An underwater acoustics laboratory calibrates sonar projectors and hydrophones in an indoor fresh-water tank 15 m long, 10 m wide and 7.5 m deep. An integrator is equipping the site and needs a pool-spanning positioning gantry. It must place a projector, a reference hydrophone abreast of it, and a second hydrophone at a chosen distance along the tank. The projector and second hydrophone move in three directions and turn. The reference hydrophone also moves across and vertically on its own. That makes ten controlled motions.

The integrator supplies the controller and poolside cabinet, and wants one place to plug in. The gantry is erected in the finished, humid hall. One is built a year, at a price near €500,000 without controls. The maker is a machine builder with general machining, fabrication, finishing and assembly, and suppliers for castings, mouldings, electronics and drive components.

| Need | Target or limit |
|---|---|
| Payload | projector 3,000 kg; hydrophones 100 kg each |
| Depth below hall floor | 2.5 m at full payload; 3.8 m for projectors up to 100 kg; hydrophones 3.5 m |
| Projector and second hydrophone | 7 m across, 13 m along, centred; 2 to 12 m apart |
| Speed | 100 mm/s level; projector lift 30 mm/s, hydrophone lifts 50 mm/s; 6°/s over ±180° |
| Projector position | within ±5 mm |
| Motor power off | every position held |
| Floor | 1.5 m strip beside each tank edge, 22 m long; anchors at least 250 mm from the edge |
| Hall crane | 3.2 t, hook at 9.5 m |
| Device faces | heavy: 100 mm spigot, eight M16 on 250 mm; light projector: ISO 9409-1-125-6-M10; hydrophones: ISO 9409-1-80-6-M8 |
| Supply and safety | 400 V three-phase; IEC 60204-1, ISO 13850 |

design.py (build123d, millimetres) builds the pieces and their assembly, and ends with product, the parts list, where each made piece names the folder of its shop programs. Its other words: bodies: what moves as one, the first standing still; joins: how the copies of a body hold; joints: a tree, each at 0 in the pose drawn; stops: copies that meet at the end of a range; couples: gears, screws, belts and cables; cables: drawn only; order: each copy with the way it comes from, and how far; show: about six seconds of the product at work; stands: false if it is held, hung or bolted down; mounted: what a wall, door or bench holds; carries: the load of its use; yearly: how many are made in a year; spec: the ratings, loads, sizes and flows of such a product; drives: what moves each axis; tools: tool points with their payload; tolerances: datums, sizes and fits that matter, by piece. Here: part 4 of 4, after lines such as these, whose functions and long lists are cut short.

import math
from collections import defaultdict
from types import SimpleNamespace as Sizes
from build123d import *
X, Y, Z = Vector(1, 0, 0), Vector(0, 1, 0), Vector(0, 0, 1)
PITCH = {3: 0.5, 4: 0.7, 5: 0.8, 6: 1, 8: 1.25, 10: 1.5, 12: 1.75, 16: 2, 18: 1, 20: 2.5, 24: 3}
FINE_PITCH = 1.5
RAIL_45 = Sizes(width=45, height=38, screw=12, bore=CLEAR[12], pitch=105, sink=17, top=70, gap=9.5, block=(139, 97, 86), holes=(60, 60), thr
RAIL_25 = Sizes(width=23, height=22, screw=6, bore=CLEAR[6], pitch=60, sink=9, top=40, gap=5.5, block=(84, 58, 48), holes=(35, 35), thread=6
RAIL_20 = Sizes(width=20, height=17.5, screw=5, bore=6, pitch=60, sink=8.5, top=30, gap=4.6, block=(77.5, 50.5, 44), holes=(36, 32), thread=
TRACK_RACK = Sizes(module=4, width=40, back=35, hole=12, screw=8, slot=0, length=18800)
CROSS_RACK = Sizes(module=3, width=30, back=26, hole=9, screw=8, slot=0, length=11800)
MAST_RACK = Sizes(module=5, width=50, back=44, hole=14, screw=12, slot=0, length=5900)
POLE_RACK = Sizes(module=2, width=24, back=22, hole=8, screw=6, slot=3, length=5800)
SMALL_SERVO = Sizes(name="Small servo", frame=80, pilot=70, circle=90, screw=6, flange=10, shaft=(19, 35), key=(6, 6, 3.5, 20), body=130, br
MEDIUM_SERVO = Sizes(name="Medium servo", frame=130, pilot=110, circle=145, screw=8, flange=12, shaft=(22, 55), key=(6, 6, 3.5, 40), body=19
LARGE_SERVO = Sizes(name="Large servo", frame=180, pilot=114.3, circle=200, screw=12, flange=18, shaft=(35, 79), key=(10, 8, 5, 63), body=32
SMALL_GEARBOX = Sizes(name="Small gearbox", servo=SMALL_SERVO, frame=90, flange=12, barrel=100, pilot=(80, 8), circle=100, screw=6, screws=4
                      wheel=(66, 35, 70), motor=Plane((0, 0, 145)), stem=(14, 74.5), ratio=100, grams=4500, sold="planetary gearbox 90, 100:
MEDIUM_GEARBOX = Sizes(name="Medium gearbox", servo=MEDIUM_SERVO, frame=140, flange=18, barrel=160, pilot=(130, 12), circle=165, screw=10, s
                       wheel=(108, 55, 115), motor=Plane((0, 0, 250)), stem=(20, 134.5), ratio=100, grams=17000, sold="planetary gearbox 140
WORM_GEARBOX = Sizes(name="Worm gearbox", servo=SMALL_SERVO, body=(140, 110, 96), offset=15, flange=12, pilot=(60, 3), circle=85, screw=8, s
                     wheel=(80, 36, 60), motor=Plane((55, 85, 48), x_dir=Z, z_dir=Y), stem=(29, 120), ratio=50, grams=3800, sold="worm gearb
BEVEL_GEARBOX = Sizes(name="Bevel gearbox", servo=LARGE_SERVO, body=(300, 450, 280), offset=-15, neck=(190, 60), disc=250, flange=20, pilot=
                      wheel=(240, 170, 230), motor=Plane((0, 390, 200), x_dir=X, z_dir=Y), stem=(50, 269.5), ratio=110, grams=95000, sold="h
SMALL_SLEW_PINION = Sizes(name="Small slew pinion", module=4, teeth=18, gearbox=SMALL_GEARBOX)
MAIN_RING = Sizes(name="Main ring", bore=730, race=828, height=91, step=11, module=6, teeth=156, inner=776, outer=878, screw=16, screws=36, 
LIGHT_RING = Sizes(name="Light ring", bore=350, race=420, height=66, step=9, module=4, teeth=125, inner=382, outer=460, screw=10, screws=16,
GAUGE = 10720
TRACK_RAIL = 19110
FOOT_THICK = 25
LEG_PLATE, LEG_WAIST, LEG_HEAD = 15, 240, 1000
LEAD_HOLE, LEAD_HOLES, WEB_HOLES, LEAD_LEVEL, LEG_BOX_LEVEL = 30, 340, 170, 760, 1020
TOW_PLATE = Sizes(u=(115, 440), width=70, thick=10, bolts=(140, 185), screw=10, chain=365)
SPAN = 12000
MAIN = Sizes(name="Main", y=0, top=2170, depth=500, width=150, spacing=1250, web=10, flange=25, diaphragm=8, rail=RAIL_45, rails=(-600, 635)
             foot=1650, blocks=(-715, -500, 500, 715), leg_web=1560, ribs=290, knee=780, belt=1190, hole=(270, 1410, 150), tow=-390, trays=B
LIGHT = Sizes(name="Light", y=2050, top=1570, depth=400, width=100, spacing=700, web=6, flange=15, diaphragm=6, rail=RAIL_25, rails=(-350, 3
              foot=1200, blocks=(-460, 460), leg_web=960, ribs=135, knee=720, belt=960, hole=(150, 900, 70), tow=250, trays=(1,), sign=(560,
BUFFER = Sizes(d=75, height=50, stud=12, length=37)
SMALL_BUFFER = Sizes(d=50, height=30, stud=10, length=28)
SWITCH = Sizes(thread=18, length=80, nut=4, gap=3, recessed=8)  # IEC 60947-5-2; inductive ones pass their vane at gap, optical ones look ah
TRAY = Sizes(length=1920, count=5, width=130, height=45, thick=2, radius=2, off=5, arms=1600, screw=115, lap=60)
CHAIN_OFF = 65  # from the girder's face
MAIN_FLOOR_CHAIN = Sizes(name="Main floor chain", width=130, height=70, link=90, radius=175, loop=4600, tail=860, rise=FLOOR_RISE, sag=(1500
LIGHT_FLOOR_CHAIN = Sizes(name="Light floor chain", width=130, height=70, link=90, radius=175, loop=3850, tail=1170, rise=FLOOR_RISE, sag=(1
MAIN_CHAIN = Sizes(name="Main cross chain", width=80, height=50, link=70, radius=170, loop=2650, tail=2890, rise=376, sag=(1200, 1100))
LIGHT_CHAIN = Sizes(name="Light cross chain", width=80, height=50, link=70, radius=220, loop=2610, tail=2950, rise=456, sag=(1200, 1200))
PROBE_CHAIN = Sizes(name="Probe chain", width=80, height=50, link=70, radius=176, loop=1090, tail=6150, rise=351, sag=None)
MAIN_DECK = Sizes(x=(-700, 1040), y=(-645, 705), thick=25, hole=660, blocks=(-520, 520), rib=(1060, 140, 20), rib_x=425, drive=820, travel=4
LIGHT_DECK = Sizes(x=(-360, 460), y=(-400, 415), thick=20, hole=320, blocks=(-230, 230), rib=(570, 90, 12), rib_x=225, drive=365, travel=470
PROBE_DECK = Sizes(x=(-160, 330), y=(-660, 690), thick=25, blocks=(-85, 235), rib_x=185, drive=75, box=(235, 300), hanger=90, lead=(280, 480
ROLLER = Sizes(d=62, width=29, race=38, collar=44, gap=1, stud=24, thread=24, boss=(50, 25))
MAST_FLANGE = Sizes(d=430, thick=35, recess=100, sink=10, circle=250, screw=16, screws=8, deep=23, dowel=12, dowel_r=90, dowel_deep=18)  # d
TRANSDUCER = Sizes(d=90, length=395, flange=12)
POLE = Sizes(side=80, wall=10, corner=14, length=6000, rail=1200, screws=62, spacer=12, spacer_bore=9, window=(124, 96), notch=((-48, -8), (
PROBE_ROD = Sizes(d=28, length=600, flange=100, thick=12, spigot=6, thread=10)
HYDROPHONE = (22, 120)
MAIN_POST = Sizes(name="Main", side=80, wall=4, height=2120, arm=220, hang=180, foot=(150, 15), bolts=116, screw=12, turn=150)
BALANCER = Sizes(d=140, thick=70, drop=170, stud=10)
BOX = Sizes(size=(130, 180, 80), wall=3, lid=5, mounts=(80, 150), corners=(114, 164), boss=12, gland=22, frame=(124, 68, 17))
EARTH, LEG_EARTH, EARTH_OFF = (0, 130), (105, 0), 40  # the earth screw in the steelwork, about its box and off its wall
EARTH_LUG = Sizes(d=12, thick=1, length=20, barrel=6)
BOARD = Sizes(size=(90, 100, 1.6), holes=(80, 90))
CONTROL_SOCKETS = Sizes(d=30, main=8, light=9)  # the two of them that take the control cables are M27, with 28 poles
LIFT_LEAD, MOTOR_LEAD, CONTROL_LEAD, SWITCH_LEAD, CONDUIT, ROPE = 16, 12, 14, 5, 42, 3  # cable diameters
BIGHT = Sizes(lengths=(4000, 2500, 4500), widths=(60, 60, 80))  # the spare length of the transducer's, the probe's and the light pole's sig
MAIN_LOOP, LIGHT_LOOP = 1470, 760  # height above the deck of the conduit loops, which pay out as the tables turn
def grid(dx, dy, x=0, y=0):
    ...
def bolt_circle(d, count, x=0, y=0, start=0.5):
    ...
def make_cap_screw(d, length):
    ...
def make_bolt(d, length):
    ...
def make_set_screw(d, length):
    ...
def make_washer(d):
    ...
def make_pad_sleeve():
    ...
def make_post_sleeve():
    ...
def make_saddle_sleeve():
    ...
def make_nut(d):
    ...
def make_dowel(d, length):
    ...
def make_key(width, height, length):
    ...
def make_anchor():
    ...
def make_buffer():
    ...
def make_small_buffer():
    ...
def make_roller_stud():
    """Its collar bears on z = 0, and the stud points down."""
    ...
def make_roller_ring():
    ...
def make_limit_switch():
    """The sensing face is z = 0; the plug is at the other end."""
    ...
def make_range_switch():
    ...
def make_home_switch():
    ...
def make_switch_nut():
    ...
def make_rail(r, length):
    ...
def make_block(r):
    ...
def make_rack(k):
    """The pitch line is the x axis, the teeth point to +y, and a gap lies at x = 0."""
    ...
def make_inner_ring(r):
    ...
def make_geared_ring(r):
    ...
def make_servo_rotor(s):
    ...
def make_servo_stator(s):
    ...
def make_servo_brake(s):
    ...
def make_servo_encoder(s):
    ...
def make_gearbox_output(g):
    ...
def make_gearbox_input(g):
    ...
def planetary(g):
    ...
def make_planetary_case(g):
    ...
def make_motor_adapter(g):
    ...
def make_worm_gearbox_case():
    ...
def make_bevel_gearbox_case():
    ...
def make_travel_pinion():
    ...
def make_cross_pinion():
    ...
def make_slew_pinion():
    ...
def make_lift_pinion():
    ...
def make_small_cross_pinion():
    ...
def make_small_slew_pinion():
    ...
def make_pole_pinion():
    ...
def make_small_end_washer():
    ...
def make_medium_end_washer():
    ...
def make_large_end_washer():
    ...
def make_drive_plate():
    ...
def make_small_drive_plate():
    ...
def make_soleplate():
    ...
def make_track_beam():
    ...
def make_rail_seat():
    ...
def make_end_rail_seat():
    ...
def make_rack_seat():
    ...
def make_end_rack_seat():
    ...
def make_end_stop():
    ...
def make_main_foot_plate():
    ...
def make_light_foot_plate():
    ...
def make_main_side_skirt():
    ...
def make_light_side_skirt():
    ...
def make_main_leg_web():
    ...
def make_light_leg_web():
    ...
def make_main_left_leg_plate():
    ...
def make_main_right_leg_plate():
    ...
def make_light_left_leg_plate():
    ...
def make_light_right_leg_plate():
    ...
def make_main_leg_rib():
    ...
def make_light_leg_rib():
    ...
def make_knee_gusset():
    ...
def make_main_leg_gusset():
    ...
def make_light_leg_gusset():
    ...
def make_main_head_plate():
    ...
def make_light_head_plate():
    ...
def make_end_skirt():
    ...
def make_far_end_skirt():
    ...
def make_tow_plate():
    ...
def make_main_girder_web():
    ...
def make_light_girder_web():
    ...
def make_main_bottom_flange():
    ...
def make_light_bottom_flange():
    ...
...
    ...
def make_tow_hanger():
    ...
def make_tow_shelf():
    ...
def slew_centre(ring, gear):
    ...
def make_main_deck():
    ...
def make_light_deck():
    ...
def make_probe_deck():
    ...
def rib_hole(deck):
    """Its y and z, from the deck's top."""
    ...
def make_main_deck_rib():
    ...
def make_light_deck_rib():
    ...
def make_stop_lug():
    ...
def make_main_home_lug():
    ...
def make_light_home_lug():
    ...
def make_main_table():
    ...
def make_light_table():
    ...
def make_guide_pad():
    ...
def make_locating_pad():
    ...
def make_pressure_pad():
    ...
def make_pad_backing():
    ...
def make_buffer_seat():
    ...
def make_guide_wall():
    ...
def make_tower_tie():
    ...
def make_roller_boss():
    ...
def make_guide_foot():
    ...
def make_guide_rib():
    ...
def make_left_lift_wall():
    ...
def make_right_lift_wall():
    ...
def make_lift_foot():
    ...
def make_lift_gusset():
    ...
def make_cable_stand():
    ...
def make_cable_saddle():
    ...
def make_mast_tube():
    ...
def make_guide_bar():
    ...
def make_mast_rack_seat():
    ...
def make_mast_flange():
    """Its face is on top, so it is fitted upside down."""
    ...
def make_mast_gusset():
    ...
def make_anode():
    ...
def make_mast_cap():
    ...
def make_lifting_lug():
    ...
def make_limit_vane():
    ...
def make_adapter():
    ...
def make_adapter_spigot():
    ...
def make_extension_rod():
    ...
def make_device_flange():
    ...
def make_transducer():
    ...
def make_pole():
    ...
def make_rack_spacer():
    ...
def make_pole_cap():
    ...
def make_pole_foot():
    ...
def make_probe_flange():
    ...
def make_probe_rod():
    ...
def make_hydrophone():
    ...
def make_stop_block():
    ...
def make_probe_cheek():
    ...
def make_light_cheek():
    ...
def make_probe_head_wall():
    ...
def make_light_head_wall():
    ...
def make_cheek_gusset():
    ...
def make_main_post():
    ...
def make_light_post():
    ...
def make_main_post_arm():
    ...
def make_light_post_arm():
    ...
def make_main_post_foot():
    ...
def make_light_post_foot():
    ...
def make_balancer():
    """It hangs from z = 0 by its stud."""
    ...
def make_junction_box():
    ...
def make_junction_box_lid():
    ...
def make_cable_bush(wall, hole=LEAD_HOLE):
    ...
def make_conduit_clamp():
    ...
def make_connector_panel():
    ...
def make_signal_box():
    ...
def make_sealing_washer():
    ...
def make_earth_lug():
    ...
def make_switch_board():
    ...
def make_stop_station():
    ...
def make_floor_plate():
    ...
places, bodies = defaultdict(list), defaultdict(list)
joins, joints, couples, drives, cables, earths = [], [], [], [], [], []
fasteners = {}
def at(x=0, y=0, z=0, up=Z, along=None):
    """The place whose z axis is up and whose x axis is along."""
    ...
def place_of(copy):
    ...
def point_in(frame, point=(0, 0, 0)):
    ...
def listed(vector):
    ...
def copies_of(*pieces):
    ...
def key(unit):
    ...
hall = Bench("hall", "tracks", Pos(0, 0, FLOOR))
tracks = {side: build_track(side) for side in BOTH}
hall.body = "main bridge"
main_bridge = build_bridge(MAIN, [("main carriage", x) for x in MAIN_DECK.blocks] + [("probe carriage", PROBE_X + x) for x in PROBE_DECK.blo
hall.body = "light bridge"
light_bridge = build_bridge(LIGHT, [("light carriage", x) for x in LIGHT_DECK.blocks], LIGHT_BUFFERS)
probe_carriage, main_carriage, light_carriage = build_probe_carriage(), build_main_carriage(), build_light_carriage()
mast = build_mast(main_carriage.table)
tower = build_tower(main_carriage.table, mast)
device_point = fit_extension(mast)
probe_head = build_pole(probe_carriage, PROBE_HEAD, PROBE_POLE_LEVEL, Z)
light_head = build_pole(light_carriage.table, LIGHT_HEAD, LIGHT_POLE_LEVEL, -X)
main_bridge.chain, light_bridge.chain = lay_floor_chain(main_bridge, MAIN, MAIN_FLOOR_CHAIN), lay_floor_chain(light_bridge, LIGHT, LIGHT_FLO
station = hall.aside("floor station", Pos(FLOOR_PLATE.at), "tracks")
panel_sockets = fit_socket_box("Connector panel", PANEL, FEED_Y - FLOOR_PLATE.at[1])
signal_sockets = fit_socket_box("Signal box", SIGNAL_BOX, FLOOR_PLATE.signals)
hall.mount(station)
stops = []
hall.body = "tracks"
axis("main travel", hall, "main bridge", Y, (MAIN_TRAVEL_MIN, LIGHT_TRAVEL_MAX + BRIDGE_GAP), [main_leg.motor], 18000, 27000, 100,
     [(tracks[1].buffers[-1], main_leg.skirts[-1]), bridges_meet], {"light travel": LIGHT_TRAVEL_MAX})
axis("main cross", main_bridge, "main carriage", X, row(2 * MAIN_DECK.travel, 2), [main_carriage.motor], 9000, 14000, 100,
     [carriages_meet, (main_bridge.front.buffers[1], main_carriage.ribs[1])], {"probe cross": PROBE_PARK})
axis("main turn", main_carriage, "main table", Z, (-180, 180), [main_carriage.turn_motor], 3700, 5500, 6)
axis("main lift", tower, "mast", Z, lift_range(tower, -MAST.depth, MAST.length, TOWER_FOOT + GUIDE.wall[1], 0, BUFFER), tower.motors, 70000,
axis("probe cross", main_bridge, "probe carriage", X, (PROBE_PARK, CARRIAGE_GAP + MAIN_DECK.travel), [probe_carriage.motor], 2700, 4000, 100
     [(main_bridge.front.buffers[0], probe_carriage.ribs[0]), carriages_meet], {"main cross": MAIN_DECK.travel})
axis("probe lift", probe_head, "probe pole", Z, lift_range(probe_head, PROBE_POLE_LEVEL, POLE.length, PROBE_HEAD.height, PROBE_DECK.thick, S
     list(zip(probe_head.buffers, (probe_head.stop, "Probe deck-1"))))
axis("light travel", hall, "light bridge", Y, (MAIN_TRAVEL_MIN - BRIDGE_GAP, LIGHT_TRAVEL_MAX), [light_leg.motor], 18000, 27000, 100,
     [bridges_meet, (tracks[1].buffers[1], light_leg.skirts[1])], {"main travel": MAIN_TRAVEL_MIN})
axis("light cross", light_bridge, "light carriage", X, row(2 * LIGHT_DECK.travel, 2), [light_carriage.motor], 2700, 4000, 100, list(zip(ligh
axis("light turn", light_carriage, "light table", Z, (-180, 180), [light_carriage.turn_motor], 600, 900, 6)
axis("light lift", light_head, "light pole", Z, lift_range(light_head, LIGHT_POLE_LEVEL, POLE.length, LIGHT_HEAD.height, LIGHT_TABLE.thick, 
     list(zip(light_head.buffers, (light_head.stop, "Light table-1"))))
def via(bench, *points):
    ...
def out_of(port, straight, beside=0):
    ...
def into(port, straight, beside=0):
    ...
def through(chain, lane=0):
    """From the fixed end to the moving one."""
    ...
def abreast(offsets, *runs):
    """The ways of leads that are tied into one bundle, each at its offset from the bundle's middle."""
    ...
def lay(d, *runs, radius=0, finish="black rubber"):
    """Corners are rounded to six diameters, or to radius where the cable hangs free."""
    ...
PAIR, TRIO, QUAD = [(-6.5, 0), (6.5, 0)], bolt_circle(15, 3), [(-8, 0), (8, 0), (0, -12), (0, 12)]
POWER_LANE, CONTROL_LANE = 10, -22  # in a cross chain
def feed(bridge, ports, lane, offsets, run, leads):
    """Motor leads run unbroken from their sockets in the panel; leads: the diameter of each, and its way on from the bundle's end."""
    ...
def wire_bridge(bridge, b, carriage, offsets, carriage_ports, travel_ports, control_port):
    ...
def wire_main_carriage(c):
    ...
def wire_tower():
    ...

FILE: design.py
def wire_probe_carriage(c, head, ports):
    leg, inner, run = main_bridge.legs[1], (MAIN.spacing - MAIN.width) / 2 - CHAIN_OFF, MAIN.top - MAIN.depth + 28
    x, y = PROBE_DECK.lead

    def to_deck(u, lane, beside):
        return via(leg, (u, inner - 100, run - 330), (u, inner + lane, run)) + through(c.chain, lane) + via(c, (x, y + beside, -215), (x, y + beside, 60))

    feed(main_bridge, ports, 2, PAIR, via(leg, (TOW_PLATE.chain + 2, -40, 900)) + to_deck(320, POWER_LANE, 7), [
        (MOTOR_LEAD, via(c, (x, y + 20, 150)) + into(c.motor, 130)), (MOTOR_LEAD, via(c, (x, y, 200), (335, 330, 200)) + into(head.motor, 60))])
    lay(CONTROL_LEAD, out_of(leg.box[1], 70), via(leg, (240, 0, 838)), to_deck(270, CONTROL_LANE, -12), via(c, (x, y - 12, 170), (400, 520, 170), (400, 580, 54)), into(c.box[1], 168))
    for k, switch in enumerate(head.switches):
        lay(SWITCH_LEAD, out_of(c.box[7 + k], 40), via(c, (200, 452, 105 + 10 * k), (100, 380, 105 + 10 * k)), into(switch, 140))
    for k, switch in enumerate(c.switches):
        lay(SWITCH_LEAD, out_of(c.box[3 + k], 20 + 12 * k), via(c, (318 + 7 * k, 432 + 12 * k, 6), (318 + 7 * k, -250, 6), (230, -330, 20)), into(switch, 50))


def wire_light_carriage(c, head):
    x, y, top = c.hook
    bush, table = rib_hole(LIGHT_DECK), c.table
    first, second = abreast(PAIR, via(c, (x + 10, 60, 320), (x + 20, y, 480), (x + 20, y, LIGHT_LOOP)), via(table, (x - 185, y + 30, LIGHT_LOOP - 80), (200, -205, 200)))
    c.run = via(c, (560, 475, 15), (560, 260, 54))
    c.control = via(c, (520, 443, 15), (520, 240, 54)) + into(c.box[0], 110)
    c.leads = [
        (MOTOR_LEAD, via(c, (560, 160, 70), (540, 160, 250)) + into(c.motor, 80)),
        (MOTOR_LEAD, via(c, (560, 120, 60), (560, 120, bush[1]), (330, *bush), (slew_centre(LIGHT_RING, SMALL_SLEW_PINION) - 50, *bush)) + into(c.turn_motor, 127)),
        (MOTOR_LEAD, via(c, (540, 140, 90), (x + 30, 140, 280)) + first + via(table, (200, -180, 100), (205, -60, 100), (190, -60, 380), (190, 300, 380)) + into(head.motor, 80))]
    lay(CONTROL_LEAD, out_of(c.box[1], 130), via(c, (x + 10, 132, 290)), second, into(table.box[1], 108), radius=6 * LIFT_LEAD)
    lay(ROPE, via(c, (x, y, top), (x - 80, y + 15, LIGHT_LOOP)))  # shock cord
    lay(SWITCH_LEAD, out_of(c.box[8], 30), via(c, (310, 32, 20), (310, -190, 20), (310, -190, 110)), into(c.switches[1], 55))
    lay(SWITCH_LEAD, out_of(c.box[7], 45), via(c, (295, 47, 6), (265, -300, 6), (-240, -300, 6), (-250, -290, 110)), into(c.switches[0], 55))
    lay(SWITCH_LEAD, out_of(c.box[6], 170), via(c, (250, 190, 6), (200, 310, 6), (-200, 340, 6), (-290, 370, 30)), into(c.home, 50))
    for k, switch in enumerate(head.switches):
        lay(SWITCH_LEAD, out_of(table.box[6 + k], 45), via(table, (165 + 8 * k, -100, 420), (165 + 8 * k, 270, 420)), into(switch, 110))


def wire_devices():
    """The signal lines start at a box of their own, cross under the trough and the track, and trail through the water, away from every motor lead."""
    transducer, probe, light = (Sizes(body=body, place=place_of(copy) * at(radius, 0, -40, X)) for body, copy, radius in (
        ("mast", "Transducer-1", TRANSDUCER.d / 2), ("probe pole", "Hydrophone-1", HYDROPHONE[0] / 2), ("light pole", "Hydrophone-2", HYDROPHONE[0] / 2)))
    # The probe's line enters the water beside the light pole's
    ways = [(-800, via(mast, (260, 0, -110), (40, 0, -130), (40, 0, -1250)) + into(transducer, 80)), (1590, via(hall, (-1500, 900, -1700)) + into(probe, 100)), (1600, into(light, 300))]
    for port, rim, length, width, (y, way) in zip(signal_sockets, (5220, 5210, 5220), BIGHT.lengths, BIGHT.widths, ways):
        x, under, _ = port.place.position
        turn = y + math.copysign(length, y)
        on_floor = [(x - 160, under), (rim, under), (rim, under + math.copysign(90, y)), (rim, turn), (rim - width, turn), (rim - width, y), (4900, y)]
        lay(SWITCH_LEAD, out_of(port, 60), via(hall, *[(*p, 4) for p in on_floor], (3200, y, -1700)), way, radius=2500)


TRAY_END_U = (TRAY.length * TRAY.count - GAUGE) / 2
wire_main_carriage(main_carriage)
wire_tower()
wire_probe_carriage(probe_carriage, probe_head, panel_sockets[4:6])
wire_light_carriage(light_carriage, light_head)
wire_bridge(main_bridge, MAIN, main_carriage, QUAD, panel_sockets[:4], panel_sockets[6:8], panel_sockets[CONTROL_SOCKETS.main])
wire_bridge(light_bridge, LIGHT, light_carriage, TRIO, panel_sockets[12:15], panel_sockets[10:12], panel_sockets[CONTROL_SOCKETS.light])
wire_devices()
for lug_seat in earths:
    level, reach = EARTH_LUG.barrel / 2, EARTH_LUG.length
    lay(SWITCH_LEAD, via(lug_seat, (reach, 0, level), (reach + 25, 0, level), (reach + 25, 0, 40), (0, 0, 40), (0, EARTH_OFF, 40)), finish="#8aa81e plastic")


# ================================================================ pieces

pieces = {}
STEEL, STAINLESS, YELLOW = "structural steel S355", "stainless steel 316", "#f5c800 paint"


def made(material, finish, *names):
    pieces.update({name: {"folder": name.lower().replace(" ", "_"), "material": material, "finish": finish} for name in names})


def bought(name, sold, material, finish, grams, threads=(), **words):
    pieces[name] = {"bought": sold, "material": material, "finish": finish, "grams": round(grams, 1), **({"threads": list(threads)} if threads else {}), **words}


def tapped(d, depth, points, face, male=False):
    return [{"male": male, "d": d, "pitch": PITCH[d], "from": listed(face.from_local_coords((*p, 0))), "to": listed(face.from_local_coords((*p, -depth)))} for p in points]


def stud(d, top, length):
    return tapped(d, length, [(0, 0)], Plane.XY.offset(top), male=True)


made(STEEL, "#2b2e33 paint", "Soleplate", "Track beam", "Rail seat", "End rail seat", "Rack seat", "End rack seat", "End stop", "Floor plate", "Floor trough", "Trough arm")
made(STEEL, YELLOW, *[f"{b.name} {part}" for b in (MAIN, LIGHT) for part in (
    "foot plate", "side skirt", "leg web", "left leg plate", "right leg plate", "leg rib", "leg gusset", "head plate", "girder web", "bottom flange", "front flange", "rear flange",
    "diaphragm", "girder end", "stiffener", "seat pad", "deck", "deck rib", "home lug", "table")])
made(STEEL, YELLOW, "End skirt", "Knee gusset", "Tow plate", "Under pad", "Buffer bracket", "Tray arm", "Drive plate", "Small drive plate", "Tow hanger", "Tow shelf", "Probe deck", "Stop lug",
     "Guide foot", "Guide wall", "Guide rib", "Buffer seat", "Lift foot", "Left lift wall", "Right lift wall", "Lift gusset", "Cable stand", "Mast tube", "Mast rack seat", "Mast cap", "Lifting lug",
     "Light cheek", "Cheek gusset", "Light head wall", "Tower tie", "Roller boss", "Mast gusset")
made("galvanised steel DX51D", "zinc steel", "Tray")
made("alloy steel 42CrMo4", "blackened steel", "Travel pinion", "Cross pinion", "Slew pinion", "Small cross pinion", "Small slew pinion")
made("stainless steel 420", "stainless steel", "Lift pinion", "Pole pinion")
made(STAINLESS, YELLOW, "Mast flange")
made("steel C45", "zinc steel", "Small end washer", "Medium end washer", "Large end washer")
made(STAINLESS, "stainless steel", "Guide bar", "Limit vane", "Adapter", "Adapter spigot", "Extension rod", "Device flange", "Probe flange", "Probe rod", "Pad backing", "End mark", "Main name plate", "Light name plate")
made("aluminium 6063-T6", "aluminium", "Pole", "Rack spacer", "Main post", "Main post arm", "Light post", "Light post arm")
made("aluminium 6061-T6", "aluminium", "Pole cap", "Pole foot", "Probe cheek", "Probe head wall", "Main post foot", "Light post foot", "Stop block")
made("HDPE", "white plastic", "Guide pad", "Locating pad", "Pressure pad")
made("acetal (POM)", "#f5d838 plastic", "Cable saddle")
made("FR4", "green plastic", "Switch board")
made(STEEL, "#2b2e33 paint", "Feed trough")
made(STAINLESS, "stainless steel", "Glide bar")
made(STEEL, YELLOW, "Far end skirt")

for name, r, length in (("Track", RAIL_45, TRACK_RAIL), ("Main cross", RAIL_45, SPAN), ("Light cross", RAIL_25, SPAN), ("Pole", RAIL_20, POLE.rail)):
    sold = f"profile rail and carriage {5 * round(r.width / 5)}, standard, {length} long" + ", stainless, ends ground for butting" * (r is RAIL_20)
    steel = "stainless steel 420" if r is RAIL_20 else "bearing steel"
    bought(f"{name} rail", sold, steel, "blackened steel", r.grams_mm * length)
    bought(f"{name} block", sold, steel, "ground steel", r.grams, tapped(r.thread, r.deep, grid(*r.holes), Plane.XY.offset(r.top)))
for name, k in (("Track", TRACK_RACK), ("Cross", CROSS_RACK), ("Mast", MAST_RACK), ("Pole", POLE_RACK)):
    steel = "stainless steel 420" if name in ("Mast", "Pole") else "steel C45"
    bought(f"{name} rack", f"gear rack module {k.module}, {k.width} wide, {k.length} long, hardened and blackened {steel}" + ", outer holes slotted" * bool(k.slot), steel, "blackened steel", 0.00785 * k.length * k.width * k.back)
for r in (MAIN_RING, LIGHT_RING):
    sold = f"sealed slewing ring bearing, bore {r.bore}, external gear module {r.module}, {r.teeth} teeth"
    bought(f"{r.name} inner", sold, "alloy steel 42CrMo4", "blackened steel", r.grams[0], tapped(r.screw, -r.deep, bolt_circle(r.inner, r.screws), Plane.XY))
    bought(f"{r.name} gear", sold, "alloy steel 42CrMo4", "blackened steel", r.grams[1])
for s in (SMALL_SERVO, MEDIUM_SERVO, LARGE_SERVO):
    for part, finish, share in (("stator", "#26282c paint", 0.58), ("rotor", "bright steel", 0.22), ("brake", "#26282c paint", 0.16), ("encoder", "#26282c paint", 0.04)):
        bought(f"{s.name} {part}", s.sold, "steel", finish, share * s.grams)
for g, finish in ((SMALL_GEARBOX, "black paint"), (MEDIUM_GEARBOX, "black paint"), (WORM_GEARBOX, YELLOW), (BEVEL_GEARBOX, "#ece0c0 paint")):
    flange = tapped(g.screw, -g.flange, bolt_circle(g.circle, g.screws), Plane.XY)
    motor = tapped(g.servo.screw, 2 * g.servo.screw, bolt_circle(g.servo.circle, 4), g.motor)
    if planetary(g):
        bought(f"{g.name} case", g.sold, "steel", finish, 0.55 * g.grams)
        bought(f"{g.name} adapter", g.sold, "aluminium", "aluminium", 0.1 * g.grams, motor)
    else:
        bought(f"{g.name} case", g.sold, "cast iron", finish, 0.65 * g.grams, flange + motor)
    bought(f"{g.name} output", g.sold, "steel", "bright steel", 0.3 * g.grams, tapped(g.end[2], -2.5 * g.end[2], [(0, 0)], Plane.XY.offset(0.5 - g.shoulder - g.seat)))
    bought(f"{g.name} input", g.sold, "steel", "bright steel", 0.05 * g.grams)
for unit in (SMALL_SERVO, MEDIUM_SERVO, LARGE_SERVO, SMALL_GEARBOX, MEDIUM_GEARBOX, WORM_GEARBOX, BEVEL_GEARBOX):
    width, height, _, length = unit.key
    bought(key(unit), f"parallel key DIN6885 A {width} x {height} x {length}, tempered 42CrMo4", "alloy steel 42CrMo4", "bright steel", 0.0073 * width * height * length)
for c, finish in ((MAIN_FLOOR_CHAIN, "#6e2a22"), (LIGHT_FLOOR_CHAIN, "#6e2a22"), (MAIN_CHAIN, "black"), (LIGHT_CHAIN, "black"), (PROBE_CHAIN, "black")):
    bought(c.name, f"energy chain {c.width} x {c.height}, radius {c.radius}, {chain_length(c)} long", "PA6-GF30", f"{finish} plastic", c.width * c.height * (2 * c.loop + c.tail) / 3000)
for name, b, grams in (("Buffer", BUFFER, 380), ("Small buffer", SMALL_BUFFER, 110)):
    bought(name, f"rubber stop buffer {b.d} x {b.height} on a steel plate with M{b.stud} stud", "steel", "black rubber", grams, stud(b.stud, 0, b.length))
ROLLER_SOLD = "stud-type track roller bearing NUKR 62, sealed, corrosion-protected"
bought("Roller stud", ROLLER_SOLD, "bearing steel", "ground steel", 420, [thread | {"pitch": FINE_PITCH} for thread in stud(ROLLER.stud, -ROLLER.boss[1], ROLLER.thread)])
bought("Roller ring", ROLLER_SOLD, "bearing steel", "ground steel", 380)
bought("Anode", "magnesium disc anode 60 x 20 for fresh water, with a steel core", "magnesium", "aluminium", 110)
bought("Tail bracket", "steel mounting angle 80 x 45 x 15 for the fixed end of a cable carrier", "steel", "zinc steel", 70)
bought("Floor tail bracket", "steel mounting angle 80 x 45 x 35 for the fixed end of a cable carrier", "steel", "zinc steel", 95)
bought("Conduit clamp", "block clamp for a 42 conduit, with steel sleeves", "PA6-GF30", "black plastic", 60)
bought("Wide cable bush", f"slit rubber cable bush for a {PROBE_DECK.lead_hole} hole, {PROBE_DECK.thick} long", "rubber EPDM", "black rubber", 13)
bought("Connector panel", "connector enclosure 360 x 120 x 120, IP66, with fourteen keyed M23 feed-through sockets, 630 V 30 A, two 28-pole M27 signal sockets, 150 V 7 A, and an earth stud", "aluminium", "#d9d9d4 paint", 5200)
bought("Signal box", "screened die-cast enclosure 110 x 80 x 50 with three insulated BNC feed-through sockets", "aluminium", "#d9d9d4 paint", 400)
bought("Pad sleeve", "spacer sleeve 8.4 x 12 x 20", "stainless steel", "stainless steel", 9)
bought("Post sleeve", "spacer sleeve 10.5 x 14 x 72", "stainless steel", "stainless steel", 38)
bought("Saddle sleeve", "spacer sleeve 10.5 x 14 x 50", "stainless steel", "stainless steel", 26)
for wall in (LIGHT_DECK.rib[2], LEG_PLATE, MAIN_DECK.rib[2], FOOT_THICK):
    bought(f"Cable bush {wall}", f"slit rubber cable bush for a {LEAD_HOLE} hole, {wall} long", "rubber EPDM", "black rubber", 2 + wall / 4)
bought("Sealing washer", "bonded seal M6, 6.7 x 11 x 1, nitrile, 400 bar", "steel", "zinc steel", 0.4)
bought("Earth lug", "crimp cable lug M6 for 6 mm2", "copper", "nickel", 3)
bought("Anchor", "concrete anchor bolt M20 x 80", "steel", "blackened steel", 270)
bought("Limit switch", "inductive proximity sensor M18 x 1, 8 mm range, 24 V, PNP, make and break outputs, IP68", "brass", "nickel", 70, stud(SWITCH.thread, SWITCH.length - 10, SWITCH.length - 10))
bought("Range switch", "photoelectric proximity sensor M18 x 1 with background suppression, set to 150 mm, 24 V, PNP, IP67", "brass", "nickel", 70, stud(SWITCH.thread, SWITCH.length - 10, SWITCH.length - 10))
bought("Home switch", "inductive proximity sensor M18 x 1, flush, 5 mm range, 24 V, PNP, make and break outputs, IP68", "brass", "nickel", 70, stud(SWITCH.thread, SWITCH.length - 10, SWITCH.length - 10))
bought("Switch nut", "panel nut M18 x 1", "brass", "nickel", 8, tapped(SWITCH.thread, -SWITCH.nut, [(0, 0)], Plane.XY))
bought("Balancer", "spring balancer 2 to 4 kg, 2 m rope", "aluminium", "#f3d544 paint", 1800, stud(BALANCER.stud, MAIN_POST.side + 1.5 * BALANCER.stud, 3 * BALANCER.stud))
bought("Junction box", "die-cast enclosure 180 x 130 x 80, IP66, with a split entry frame, nine strain-relief grommets or blanks, an earth stud and a 32-way miniature terminal strip", "aluminium", "#d9d9d4 paint", 1100,
       tapped(3, 8, grid(*BOARD.holes), Plane.XY.offset(BOX.boss)) + tapped(4, 12, grid(*BOX.corners), Plane.XY.offset(BOX.size[2])))
bought("Junction box lid", "clear enclosure lid 180 x 130 with gasket", "PC", "clear", 140)
bought("Stop station", "emergency stop station 68 x 68, 40 mm head, 2 NC, with mounting ears", "PC", "red plastic", 180)
bought("Transducer", "sonar projector under test", "stainless steel", "#7fb52c plastic", 9000, prop=True)
bought("Hydrophone", "reference hydrophone 22 x 120, M10 stud", "stainless steel", "black rubber", 150, stud(PROBE_ROD.thread, 1.5 * PROBE_ROD.thread, 1.5 * PROBE_ROD.thread))
pieces.update({name: entry for name, entry in fasteners.items() if name in places})


def copies(piece, shape):
    return [place * shape for place in places[piece]]


if __name__ == "__main__":
    assembly = Compound(children=[
        *copies("Soleplate", make_soleplate()),  # Soleplate
        *copies("Track beam", make_track_beam()),  # Track beam
        *copies("Rail seat", make_rail_seat()),  # Rail seat
        *copies("End rail seat", make_end_rail_seat()),  # End rail seat
        *copies("Rack seat", make_rack_seat()),  # Rack seat
        *copies("End rack seat", make_end_rack_seat()),  # End rack seat
        *copies("End stop", make_end_stop()),  # End stop
        *copies("Floor plate", make_floor_plate()),  # Floor plate
        *copies("Floor trough", make_floor_trough()),  # Floor trough
        *copies("Feed trough", make_feed_trough()),  # Feed trough
        *copies("Glide bar", make_glide_bar()),  # Glide bar
        *copies("Trough arm", make_trough_arm()),  # Trough arm
        *copies("Main foot plate", make_main_foot_plate()),  # Main foot plate
        *copies("Main side skirt", make_main_side_skirt()),  # Main side skirt
        *copies("Main leg web", make_main_leg_web()),  # Main leg web
        *copies("Main left leg plate", make_main_left_leg_plate()),  # Main left leg plate
        *copies("Main right leg plate", make_main_right_leg_plate()),  # Main right leg plate
        *copies("Main leg rib", make_main_leg_rib()),  # Main leg rib
        *copies("Main leg gusset", make_main_leg_gusset()),  # Main leg gusset
        *copies("Main head plate", make_main_head_plate()),  # Main head plate
        *copies("Main girder web", make_main_girder_web()),  # Main girder web
        *copies("Main bottom flange", make_main_bottom_flange()),  # Main bottom flange
        *copies("Main front flange", make_main_front_flange()),  # Main front flange
        *copies("Main rear flange", make_main_rear_flange()),  # Main rear flange
        *copies("Main diaphragm", make_main_diaphragm()),  # Main diaphragm
        *copies("Main girder end", make_main_girder_end()),  # Main girder end
        *copies("Main stiffener", make_main_stiffener()),  # Main stiffener
        *copies("Main seat pad", make_main_seat_pad()),  # Main seat pad
        *copies("Main deck", make_main_deck()),  # Main deck
        *copies("Main deck rib", make_main_deck_rib()),  # Main deck rib
        *copies("Main home lug", make_main_home_lug()),  # Main home lug
        *copies("Main table", make_main_table()),  # Main table
        *copies("Light foot plate", make_light_foot_plate()),  # Light foot plate
        *copies("Light side skirt", make_light_side_skirt()),  # Light side skirt
        *copies("Light leg web", make_light_leg_web()),  # Light leg web
        *copies("Light left leg plate", make_light_left_leg_plate()),  # Light left leg plate
        *copies("Light right leg plate", make_light_right_leg_plate()),  # Light right leg plate
        *copies("Light leg rib", make_light_leg_rib()),  # Light leg rib
        *copies("Light leg gusset", make_light_leg_gusset()),  # Light leg gusset
        *copies("Light head plate", make_light_head_plate()),  # Light head plate
        *copies("Light girder web", make_light_girder_web()),  # Light girder web
        *copies("Light bottom flange", make_light_bottom_flange()),  # Light bottom flange
        *copies("Light front flange", make_light_front_flange()),  # Light front flange
        *copies("Light rear flange", make_light_rear_flange()),  # Light rear flange
        *copies("Light diaphragm", make_light_diaphragm()),  # Light diaphragm
        *copies("Light girder end", make_light_girder_end()),  # Light girder end
        *copies("Light stiffener", make_light_stiffener()),  # Light stiffener
        *copies("Light seat pad", make_light_seat_pad()),  # Light seat pad
        *copies("Light deck", make_light_deck()),  # Light deck
        *copies("Light deck rib", make_light_deck_rib()),  # Light deck rib
        *copies("Light home lug", make_light_home_lug()),  # Light home lug

        *copies("Light table", make_light_table()),  # Light table
        *copies("End skirt", make_end_skirt()),  # End skirt
        *copies("Far end skirt", make_far_end_skirt()),  # Far end skirt
        *copies("Knee gusset", make_knee_gusset()),  # Knee gusset
        *copies("Tow plate", make_tow_plate()),  # Tow plate
        *copies("Under pad", make_under_pad()),  # Under pad
        *copies("Buffer bracket", make_buffer_bracket()),  # Buffer bracket
        *copies("Tray arm", make_tray_arm()),  # Tray arm
        *copies("Drive plate", make_drive_plate()),  # Drive plate
        *copies("Small drive plate", make_small_drive_plate()),  # Small drive plate
        *copies("Tow hanger", make_tow_hanger()),  # Tow hanger
        *copies("Tow shelf", make_tow_shelf()),  # Tow shelf
        *copies("Probe deck", make_probe_deck()),  # Probe deck
        *copies("Stop lug", make_stop_lug()),  # Stop lug
        *copies("Guide foot", make_guide_foot()),  # Guide foot
        *copies("Guide wall", make_guide_wall()),  # Guide wall
        *copies("Guide rib", make_guide_rib()),  # Guide rib
        *copies("Buffer seat", make_buffer_seat()),  # Buffer seat
        *copies("Lift foot", make_lift_foot()),  # Lift foot
        *copies("Left lift wall", make_left_lift_wall()),  # Left lift wall
        *copies("Right lift wall", make_right_lift_wall()),  # Right lift wall
        *copies("Lift gusset", make_lift_gusset()),  # Lift gusset
        *copies("Cable stand", make_cable_stand()),  # Cable stand
        *copies("Mast tube", make_mast_tube()),  # Mast tube
        *copies("Mast rack seat", make_mast_rack_seat()),  # Mast rack seat
        *copies("Mast cap", make_mast_cap()),  # Mast cap
        *copies("Lifting lug", make_lifting_lug()),  # Lifting lug
        *copies("Light cheek", make_light_cheek()),  # Light cheek
        *copies("Cheek gusset", make_cheek_gusset()),  # Cheek gusset
        *copies("Light head wall", make_light_head_wall()),  # Light head wall
        *copies("Tower tie", make_tower_tie()),  # Tower tie
        *copies("Roller boss", make_roller_boss()),  # Roller boss
        *copies("Mast gusset", make_mast_gusset()),  # Mast gusset
        *copies("Tray", make_tray()),  # Tray
        *copies("Travel pinion", make_travel_pinion()),  # Travel pinion
        *copies("Cross pinion", make_cross_pinion()),  # Cross pinion
        *copies("Slew pinion", make_slew_pinion()),  # Slew pinion
        *copies("Small cross pinion", make_small_cross_pinion()),  # Small cross pinion
        *copies("Small slew pinion", make_small_slew_pinion()),  # Small slew pinion
        *copies("Lift pinion", make_lift_pinion()),  # Lift pinion
        *copies("Pole pinion", make_pole_pinion()),  # Pole pinion
        *copies("Mast flange", make_mast_flange()),  # Mast flange
        *copies("Small end washer", make_small_end_washer()),  # Small end washer
        *copies("Medium end washer", make_medium_end_washer()),  # Medium end washer
        *copies("Large end washer", make_large_end_washer()),  # Large end washer
        *copies("Guide bar", make_guide_bar()),  # Guide bar
        *copies("Limit vane", make_limit_vane()),  # Limit vane
        *copies("Adapter", make_adapter()),  # Adapter
        *copies("Adapter spigot", make_adapter_spigot()),  # Adapter spigot
        *copies("Extension rod", make_extension_rod()),  # Extension rod
        *copies("Device flange", make_device_flange()),  # Device flange
        *copies("Probe flange", make_probe_flange()),  # Probe flange
        *copies("Probe rod", make_probe_rod()),  # Probe rod
        *copies("Pad backing", make_pad_backing()),  # Pad backing
        *copies("End mark", make_end_mark()),  # End mark
        *copies("Main name plate", make_main_name_plate()),  # Main name plate
        *copies("Light name plate", make_light_name_plate()),  # Light name plate
        *copies("Pole", make_pole()),  # Pole
        *copies("Rack spacer", make_rack_spacer()),  # Rack spacer
        *copies("Main post", make_main_post()),  # Main post
        *copies("Main post arm", make_main_post_arm()),  # Main post arm
        *copies("Light post", make_light_post()),  # Light post
        *copies("Light post arm", make_light_post_arm()),  # Light post arm
        *copies("Pole cap", make_pole_cap()),  # Pole cap
        *copies("Pole foot", make_pole_foot()),  # Pole foot
        *copies("Probe cheek", make_probe_cheek()),  # Probe cheek
        *copies("Probe head wall", make_probe_head_wall()),  # Probe head wall
        *copies("Main post foot", make_main_post_foot()),  # Main post foot
        *copies("Light post foot", make_light_post_foot()),  # Light post foot
        *copies("Stop block", make_stop_block()),  # Stop block
        *copies("Guide pad", make_guide_pad()),  # Guide pad
        *copies("Locating pad", make_locating_pad()),  # Locating pad
        *copies("Pressure pad", make_pressure_pad()),  # Pressure pad
        *copies("Cable saddle", make_cable_saddle()),  # Cable saddle
        *copies("Switch board", make_switch_board()),  # Switch board
        *copies("Track rail", make_rail(RAIL_45, TRACK_RAIL)),  # Track rail
        *copies("Track block", make_block(RAIL_45)),  # Track block
        *copies("Main cross rail", make_rail(RAIL_45, SPAN)),  # Main cross rail
        *copies("Main cross block", make_block(RAIL_45)),  # Main cross block
        *copies("Light cross rail", make_rail(RAIL_25, SPAN)),  # Light cross rail
        *copies("Light cross block", make_block(RAIL_25)),  # Light cross block
        *copies("Pole rail", make_rail(RAIL_20, POLE.rail)),  # Pole rail
        *copies("Pole block", make_block(RAIL_20)),  # Pole block
        *copies("Track rack", make_rack(TRACK_RACK)),  # Track rack
        *copies("Cross rack", make_rack(CROSS_RACK)),  # Cross rack
        *copies("Mast rack", make_rack(MAST_RACK)),  # Mast rack
        *copies("Pole rack", make_rack(POLE_RACK)),  # Pole rack
        *copies("Main ring inner", make_inner_ring(MAIN_RING)),  # Main ring inner
        *copies("Main ring gear", make_geared_ring(MAIN_RING)),  # Main ring gear
        *copies("Light ring inner", make_inner_ring(LIGHT_RING)),  # Light ring inner
        *copies("Light ring gear", make_geared_ring(LIGHT_RING)),  # Light ring gear
        *copies("Small servo stator", make_servo_stator(SMALL_SERVO)),  # Small servo stator
        *copies("Small servo rotor", make_servo_rotor(SMALL_SERVO)),  # Small servo rotor
        *copies("Small servo brake", make_servo_brake(SMALL_SERVO)),  # Small servo brake
        *copies("Small servo encoder", make_servo_encoder(SMALL_SERVO)),  # Small servo encoder
        *copies("Medium servo stator", make_servo_stator(MEDIUM_SERVO)),  # Medium servo stator
        *copies("Medium servo rotor", make_servo_rotor(MEDIUM_SERVO)),  # Medium servo rotor
        *copies("Medium servo brake", make_servo_brake(MEDIUM_SERVO)),  # Medium servo brake
        *copies("Medium servo encoder", make_servo_encoder(MEDIUM_SERVO)),  # Medium servo encoder
        *copies("Large servo stator", make_servo_stator(LARGE_SERVO)),  # Large servo stator
        *copies("Large servo rotor", make_servo_rotor(LARGE_SERVO)),  # Large servo rotor
        *copies("Large servo brake", make_servo_brake(LARGE_SERVO)),  # Large servo brake
        *copies("Large servo encoder", make_servo_encoder(LARGE_SERVO)),  # Large servo encoder
        *copies("Small gearbox case", make_planetary_case(SMALL_GEARBOX)),  # Small gearbox case
        *copies("Small gearbox adapter", make_motor_adapter(SMALL_GEARBOX)),  # Small gearbox adapter
        *copies("Small gearbox output", make_gearbox_output(SMALL_GEARBOX)),  # Small gearbox output
        *copies("Small gearbox input", make_gearbox_input(SMALL_GEARBOX)),  # Small gearbox input
        *copies("Medium gearbox case", make_planetary_case(MEDIUM_GEARBOX)),  # Medium gearbox case
        *copies("Medium gearbox adapter", make_motor_adapter(MEDIUM_GEARBOX)),  # Medium gearbox adapter
        *copies("Medium gearbox output", make_gearbox_output(MEDIUM_GEARBOX)),  # Medium gearbox output
        *copies("Medium gearbox input", make_gearbox_input(MEDIUM_GEARBOX)),  # Medium gearbox input
        *copies("Worm gearbox case", make_worm_gearbox_case()),  # Worm gearbox case
        *copies("Worm gearbox output", make_gearbox_output(WORM_GEARBOX)),  # Worm gearbox output
        *copies("Worm gearbox input", make_gearbox_input(WORM_GEARBOX)),  # Worm gearbox input
        *copies("Bevel gearbox case", make_bevel_gearbox_case()),  # Bevel gearbox case
        *copies("Bevel gearbox output", make_gearbox_output(BEVEL_GEARBOX)),  # Bevel gearbox output
        *copies("Bevel gearbox input", make_gearbox_input(BEVEL_GEARBOX)),  # Bevel gearbox input
        *copies("Key 6x6x20", make_key(6, 6, 20)),  # Key 6x6x20
        *copies("Key 6x6x40", make_key(6, 6, 40)),  # Key 6x6x40
        *copies("Key 10x8x63", make_key(10, 8, 63)),  # Key 10x8x63
        *copies("Key 6x6x36", make_key(6, 6, 36)),  # Key 6x6x36
        *copies("Key 12x8x50", make_key(12, 8, 50)),  # Key 12x8x50
        *copies("Key 6x6x25", make_key(6, 6, 25)),  # Key 6x6x25
        *copies("Key 18x11x90", make_key(18, 11, 90)),  # Key 18x11x90
        *copies("Main floor chain", make_chain(MAIN_FLOOR_CHAIN)),  # Main floor chain
        *copies("Light floor chain", make_chain(LIGHT_FLOOR_CHAIN)),  # Light floor chain
        *copies("Main cross chain", make_chain(MAIN_CHAIN)),  # Main cross chain
        *copies("Light cross chain", make_chain(LIGHT_CHAIN)),  # Light cross chain
        *copies("Probe chain", make_chain(PROBE_CHAIN)),  # Probe chain
        *copies("Buffer", make_buffer()),  # Buffer
        *copies("Small buffer", make_small_buffer()),  # Small buffer
        *copies("Roller stud", make_roller_stud()),  # Roller stud
        *copies("Roller ring", make_roller_ring()),  # Roller ring
        *copies("Anode", make_anode()),  # Anode
        *copies("Tail bracket", make_tail_bracket()),  # Tail bracket
        *copies("Floor tail bracket", make_floor_tail_bracket()),  # Floor tail bracket
        *copies("Conduit clamp", make_conduit_clamp()),  # Conduit clamp
        *copies("Wide cable bush", make_cable_bush(PROBE_DECK.thick, PROBE_DECK.lead_hole)),  # Wide cable bush
        *copies("Connector panel", make_connector_panel()),  # Connector panel
        *copies("Signal box", make_signal_box()),  # Signal box
        *copies("Pad sleeve", make_pad_sleeve()),  # Pad sleeve
        *copies("Post sleeve", make_post_sleeve()),  # Post sleeve
        *copies("Saddle sleeve", make_saddle_sleeve()),  # Saddle sleeve
        *copies("Cable bush 12", make_cable_bush(12)),  # Cable bush 12
        *copies("Cable bush 15", make_cable_bush(15)),  # Cable bush 15
        *copies("Cable bush 20", make_cable_bush(20)),  # Cable bush 20
        *copies("Cable bush 25", make_cable_bush(25)),  # Cable bush 25
        *copies("Sealing washer", make_sealing_washer()),  # Sealing washer
        *copies("Earth lug", make_earth_lug()),  # Earth lug
        *copies("Anchor", make_anchor()),  # Anchor
        *copies("Limit switch", make_limit_switch()),  # Limit switch
        *copies("Range switch", make_range_switch()),  # Range switch
        *copies("Home switch", make_home_switch()),  # Home switch
        *copies("Switch nut", make_switch_nut()),  # Switch nut
        *copies("Balancer", make_balancer()),  # Balancer
        *copies("Junction box", make_junction_box()),  # Junction box
        *copies("Junction box lid", make_junction_box_lid()),  # Junction box lid
        *copies("Stop station", make_stop_station()),  # Stop station
        *copies("Transducer", make_transducer()),  # Transducer
        *copies("Hydrophone", make_hydrophone()),  # Hydrophone
        *copies("Set screw M16x50", make_set_screw(16, 50)),  # Set screw M16x50
        *copies("Nut M12", make_nut(12)),  # Nut M12
        *copies("Cap screw M12x40", make_cap_screw(12, 40)),  # Cap screw M12x40
        *copies("Cap screw M8x45", make_cap_screw(8, 45)),  # Cap screw M8x45
        *copies("Cap screw M6x12", make_cap_screw(6, 12)),  # Cap screw M6x12
        *copies("Washer M12", make_washer(12)),  # Washer M12
        *copies("Bolt M12x45", make_bolt(12, 45)),  # Bolt M12x45
        *copies("Cap screw M10x35", make_cap_screw(10, 35)),  # Cap screw M10x35
        *copies("Bolt M12x30", make_bolt(12, 30)),  # Bolt M12x30
        *copies("Cap screw M8x25", make_cap_screw(8, 25)),  # Cap screw M8x25
        *copies("Cap screw M6x10", make_cap_screw(6, 10)),  # Cap screw M6x10
        *copies("Cap screw M3x8", make_cap_screw(3, 8)),  # Cap screw M3x8
        *copies("Cap screw M4x12", make_cap_screw(4, 12)),  # Cap screw M4x12
        *copies("Bolt M10x30", make_bolt(10, 30)),  # Bolt M10x30
        *copies("Dowel 20x40", make_dowel(20, 40)),  # Dowel 20x40
        *copies("Bolt M24x50", make_bolt(24, 50)),  # Bolt M24x50
        *copies("Nut M6", make_nut(6)),  # Nut M6
        *copies("Cap screw M8x35", make_cap_screw(8, 35)),  # Cap screw M8x35
        *copies("Dowel 12x40", make_dowel(12, 40)),  # Dowel 12x40
        *copies("Cap screw M6x25", make_cap_screw(6, 25)),  # Cap screw M6x25
        *copies("Bolt M16x40", make_bolt(16, 40)),  # Bolt M16x40
        *copies("Washer M8", make_washer(8)),  # Washer M8
        *copies("Bolt M8x25", make_bolt(8, 25)),  # Bolt M8x25
        *copies("Cap screw M6x20", make_cap_screw(6, 20)),  # Cap screw M6x20
        *copies("Bolt M8x20", make_bolt(8, 20)),  # Bolt M8x20
        *copies("Cap screw M6x16", make_cap_screw(6, 16)),  # Cap screw M6x16
        *copies("Cap screw M16x80", make_cap_screw(16, 80)),  # Cap screw M16x80
        *copies("Cap screw M10x40", make_cap_screw(10, 40)),  # Cap screw M10x40
        *copies("Dowel 10x40", make_dowel(10, 40)),  # Dowel 10x40
        *copies("Bolt M16x45", make_bolt(16, 45)),  # Bolt M16x45
        *copies("Cap screw M6x60", make_cap_screw(6, 60)),  # Cap screw M6x60
        *copies("Nut M10", make_nut(10)),  # Nut M10
        *copies("Cap screw M12x35", make_cap_screw(12, 35)),  # Cap screw M12x35
        *copies("Cap screw M10x60", make_cap_screw(10, 60)),  # Cap screw M10x60
        *copies("Cap screw M6x30", make_cap_screw(6, 30)),  # Cap screw M6x30
        *copies("Bolt M10x35", make_bolt(10, 35)),  # Bolt M10x35
        *copies("Stainless cap screw M12x50", make_cap_screw(12, 50)),  # Stainless cap screw M12x50
        *copies("Stainless nut M12", make_nut(12)),  # Stainless nut M12
        *copies("Stainless cap screw M6x16", make_cap_screw(6, 16)),  # Stainless cap screw M6x16
        *copies("Stainless cap screw M8x35", make_cap_screw(8, 35)),  # Stainless cap screw M8x35
        *copies("Stainless dowel 12x35", make_dowel(12, 35)),  # Stainless dowel 12x35
        *copies("Set screw M16x25", make_set_screw(16, 25)),  # Set screw M16x25
        *copies("Bolt M12x40", make_bolt(12, 40)),  # Bolt M12x40
        *copies("Cap screw M16x45", make_cap_screw(16, 45)),  # Cap screw M16x45
        *copies("Bolt M10x25", make_bolt(10, 25)),  # Bolt M10x25
        *copies("Bolt M10x60", make_bolt(10, 60)),  # Bolt M10x60
        *copies("Washer M20", make_washer(20)),  # Washer M20
        *copies("Bolt M20x45", make_bolt(20, 45)),  # Bolt M20x45
        *copies("Stainless dowel 10x30", make_dowel(10, 30)),  # Stainless dowel 10x30
        *copies("Stainless bolt M16x40", make_bolt(16, 40)),  # Stainless bolt M16x40
        *copies("Stainless cap screw M10x30", make_cap_screw(10, 30)),  # Stainless cap screw M10x30
        *copies("Stainless cap screw M5x20", make_cap_screw(5, 20)),  # Stainless cap screw M5x20
        *copies("Stainless cap screw M6x40", make_cap_screw(6, 40)),  # Stainless cap screw M6x40
        *copies("Stainless cap screw M6x25", make_cap_screw(6, 25)),  # Stainless cap screw M6x25
        *copies("Cap screw M5x25", make_cap_screw(5, 25)),  # Cap screw M5x25
        *copies("Cap screw M8x30", make_cap_screw(8, 30)),  # Cap screw M8x30
        *copies("Cap screw M8x40", make_cap_screw(8, 40)),  # Cap screw M8x40
        *copies("Stainless dowel 8x24", make_dowel(8, 24)),  # Stainless dowel 8x24
        *copies("Stainless cap screw M8x25", make_cap_screw(8, 25)),  # Stainless cap screw M8x25
    ])

product = {
    "name": "Pool-spanning acoustic test tank gantry",
    "yearly": 1,
    "pieces": pieces,
    "bodies": dict(bodies),
    "joins": joins,  # welds are MIG fillet, butt and plug welds, with 309L wire between stainless and carbon steel
    "joints": joints,
    "stops": stops,
    "couples": couples,
    "drives": drives,  # both travels and the main lift have two synchronised motors, of which one is named
    "tools": [  # heavy devices bolt straight to the mast flange, in place of the extension rod
        {"on": "Mast flange-1", "at": listed(point_in(mast.frame, -Z * MAST_FLANGE.thick)), "payload_kg": 3000},
        {"on": "Device flange-1", "at": listed(device_point), "payload_kg": 100}, probe_head.tool, light_head.tool],
    # The poolside cabinet is left out; its leads plug into the back of the connector panel. It has a 32 A breaker and a type B residual-current device, and supplies:
    #   400 V three-phase, 32 A, to its thirteen servo drives with safe torque off; 24 V DC, 20 A, to the brakes; 24 V DC, 4 A, to the switch boards, each fused at 0.5 A.
    # Each motor has a drive of its own, which limits its torque to the axis's peak, and one screened hybrid lead (power, earth, brake, encoder).
    # That runs unbroken from the panel to the motor, with a keyed M23 plug at each end, and enters no junction box:
    #   2 lift motors, 7 A rated, limited to 9 A, 2.5 mm2: main floor chain, main cross chain, conduit; a brake monitor lead from each goes to the tower's box
    #   4 travel motors, 3.5 A rated and at most, 1.5 mm2: floor chains; the left ones on under the trays
    #   main cross and turn motors, the same: main floor chain, main cross chain
    #   probe cross and lift motors, 1.8 A rated, limited to 3 A, 1 mm2: main floor chain, probe chain
    #   light cross, turn and lift motors, the same: light floor chain, light cross chain, light loop
    # The junction boxes carry 24 V only. Control cables (up to 30 x 0.34 mm2, with a 6 mm2 earth) run from the panel to each right leg's box,
    # from there to the left leg's and the decks' boxes, and on to the tables'. A lead bonds each box to a screw of its own in the steelwork.
    # At the panel each has a 28-pole M27 plug, which fits no motor's socket, and its earth goes to the stud.
    # The tracks are bonded to the hall's earth at their anchors
    # 10 limit, 10 range and 2 home switches, 24 V, 25 mA at most: M12 leads to the nearest box's board, and on through the control cables to the controller's inputs.
    # The four legs' stop buttons lie in series with the cabinet's own, in two channels. Its safety relay ramps all axes down in 1 s,
    # then takes off all torque and drops the brakes (stop category 1, IEC 60204-1).
    # The transducer and the hydrophones have screened lines to the signal box, where the measuring rack plugs in.
    # Each is over 17 m long and reaches the furthest corner of the travel; what is spare lies in a loose bight on the tank's rim, and pays out over the edge.
    "cables": cables,
    "order": hall.steps,  # weldments are faced, drilled and painted before anything is screwed to them, and a girder's dowel holes are reamed with its legs
    "tolerances": {"together": [["Main seat pad", "Main head plate"], ["Light seat pad", "Light head plate"], ["Main table", "Lift foot"]]},
    "stands": False,
    "mounted": copies_of("Soleplate", "Anchor", "Floor plate"),
    "show": [
        {"move": {"main lift": 2700, "light lift": 2800}, "seconds": 1.5},
        {"move": {"main travel": -2500, "light travel": 2200, "main cross": 1500, "light cross": 1500, "probe cross": 1600}, "seconds": 2},
        {"move": {"main lift": 0, "light lift": -700, "probe lift": -4500, "main turn": -180, "light turn": 90}, "seconds": 2},
        {"move": {"main turn": 180}, "seconds": 2.5, "steady": True},
        {"move": {"main turn": 0, "light turn": 0, "light cross": -1800}, "seconds": 1.5},
    ],
    "carries": [{"on": ["Mast flange-1"], "newtons": 29400}, {"on": ["Device flange-1"], "newtons": 980}],
    "spec": {"grams": 16500000, "volts": 400},
}
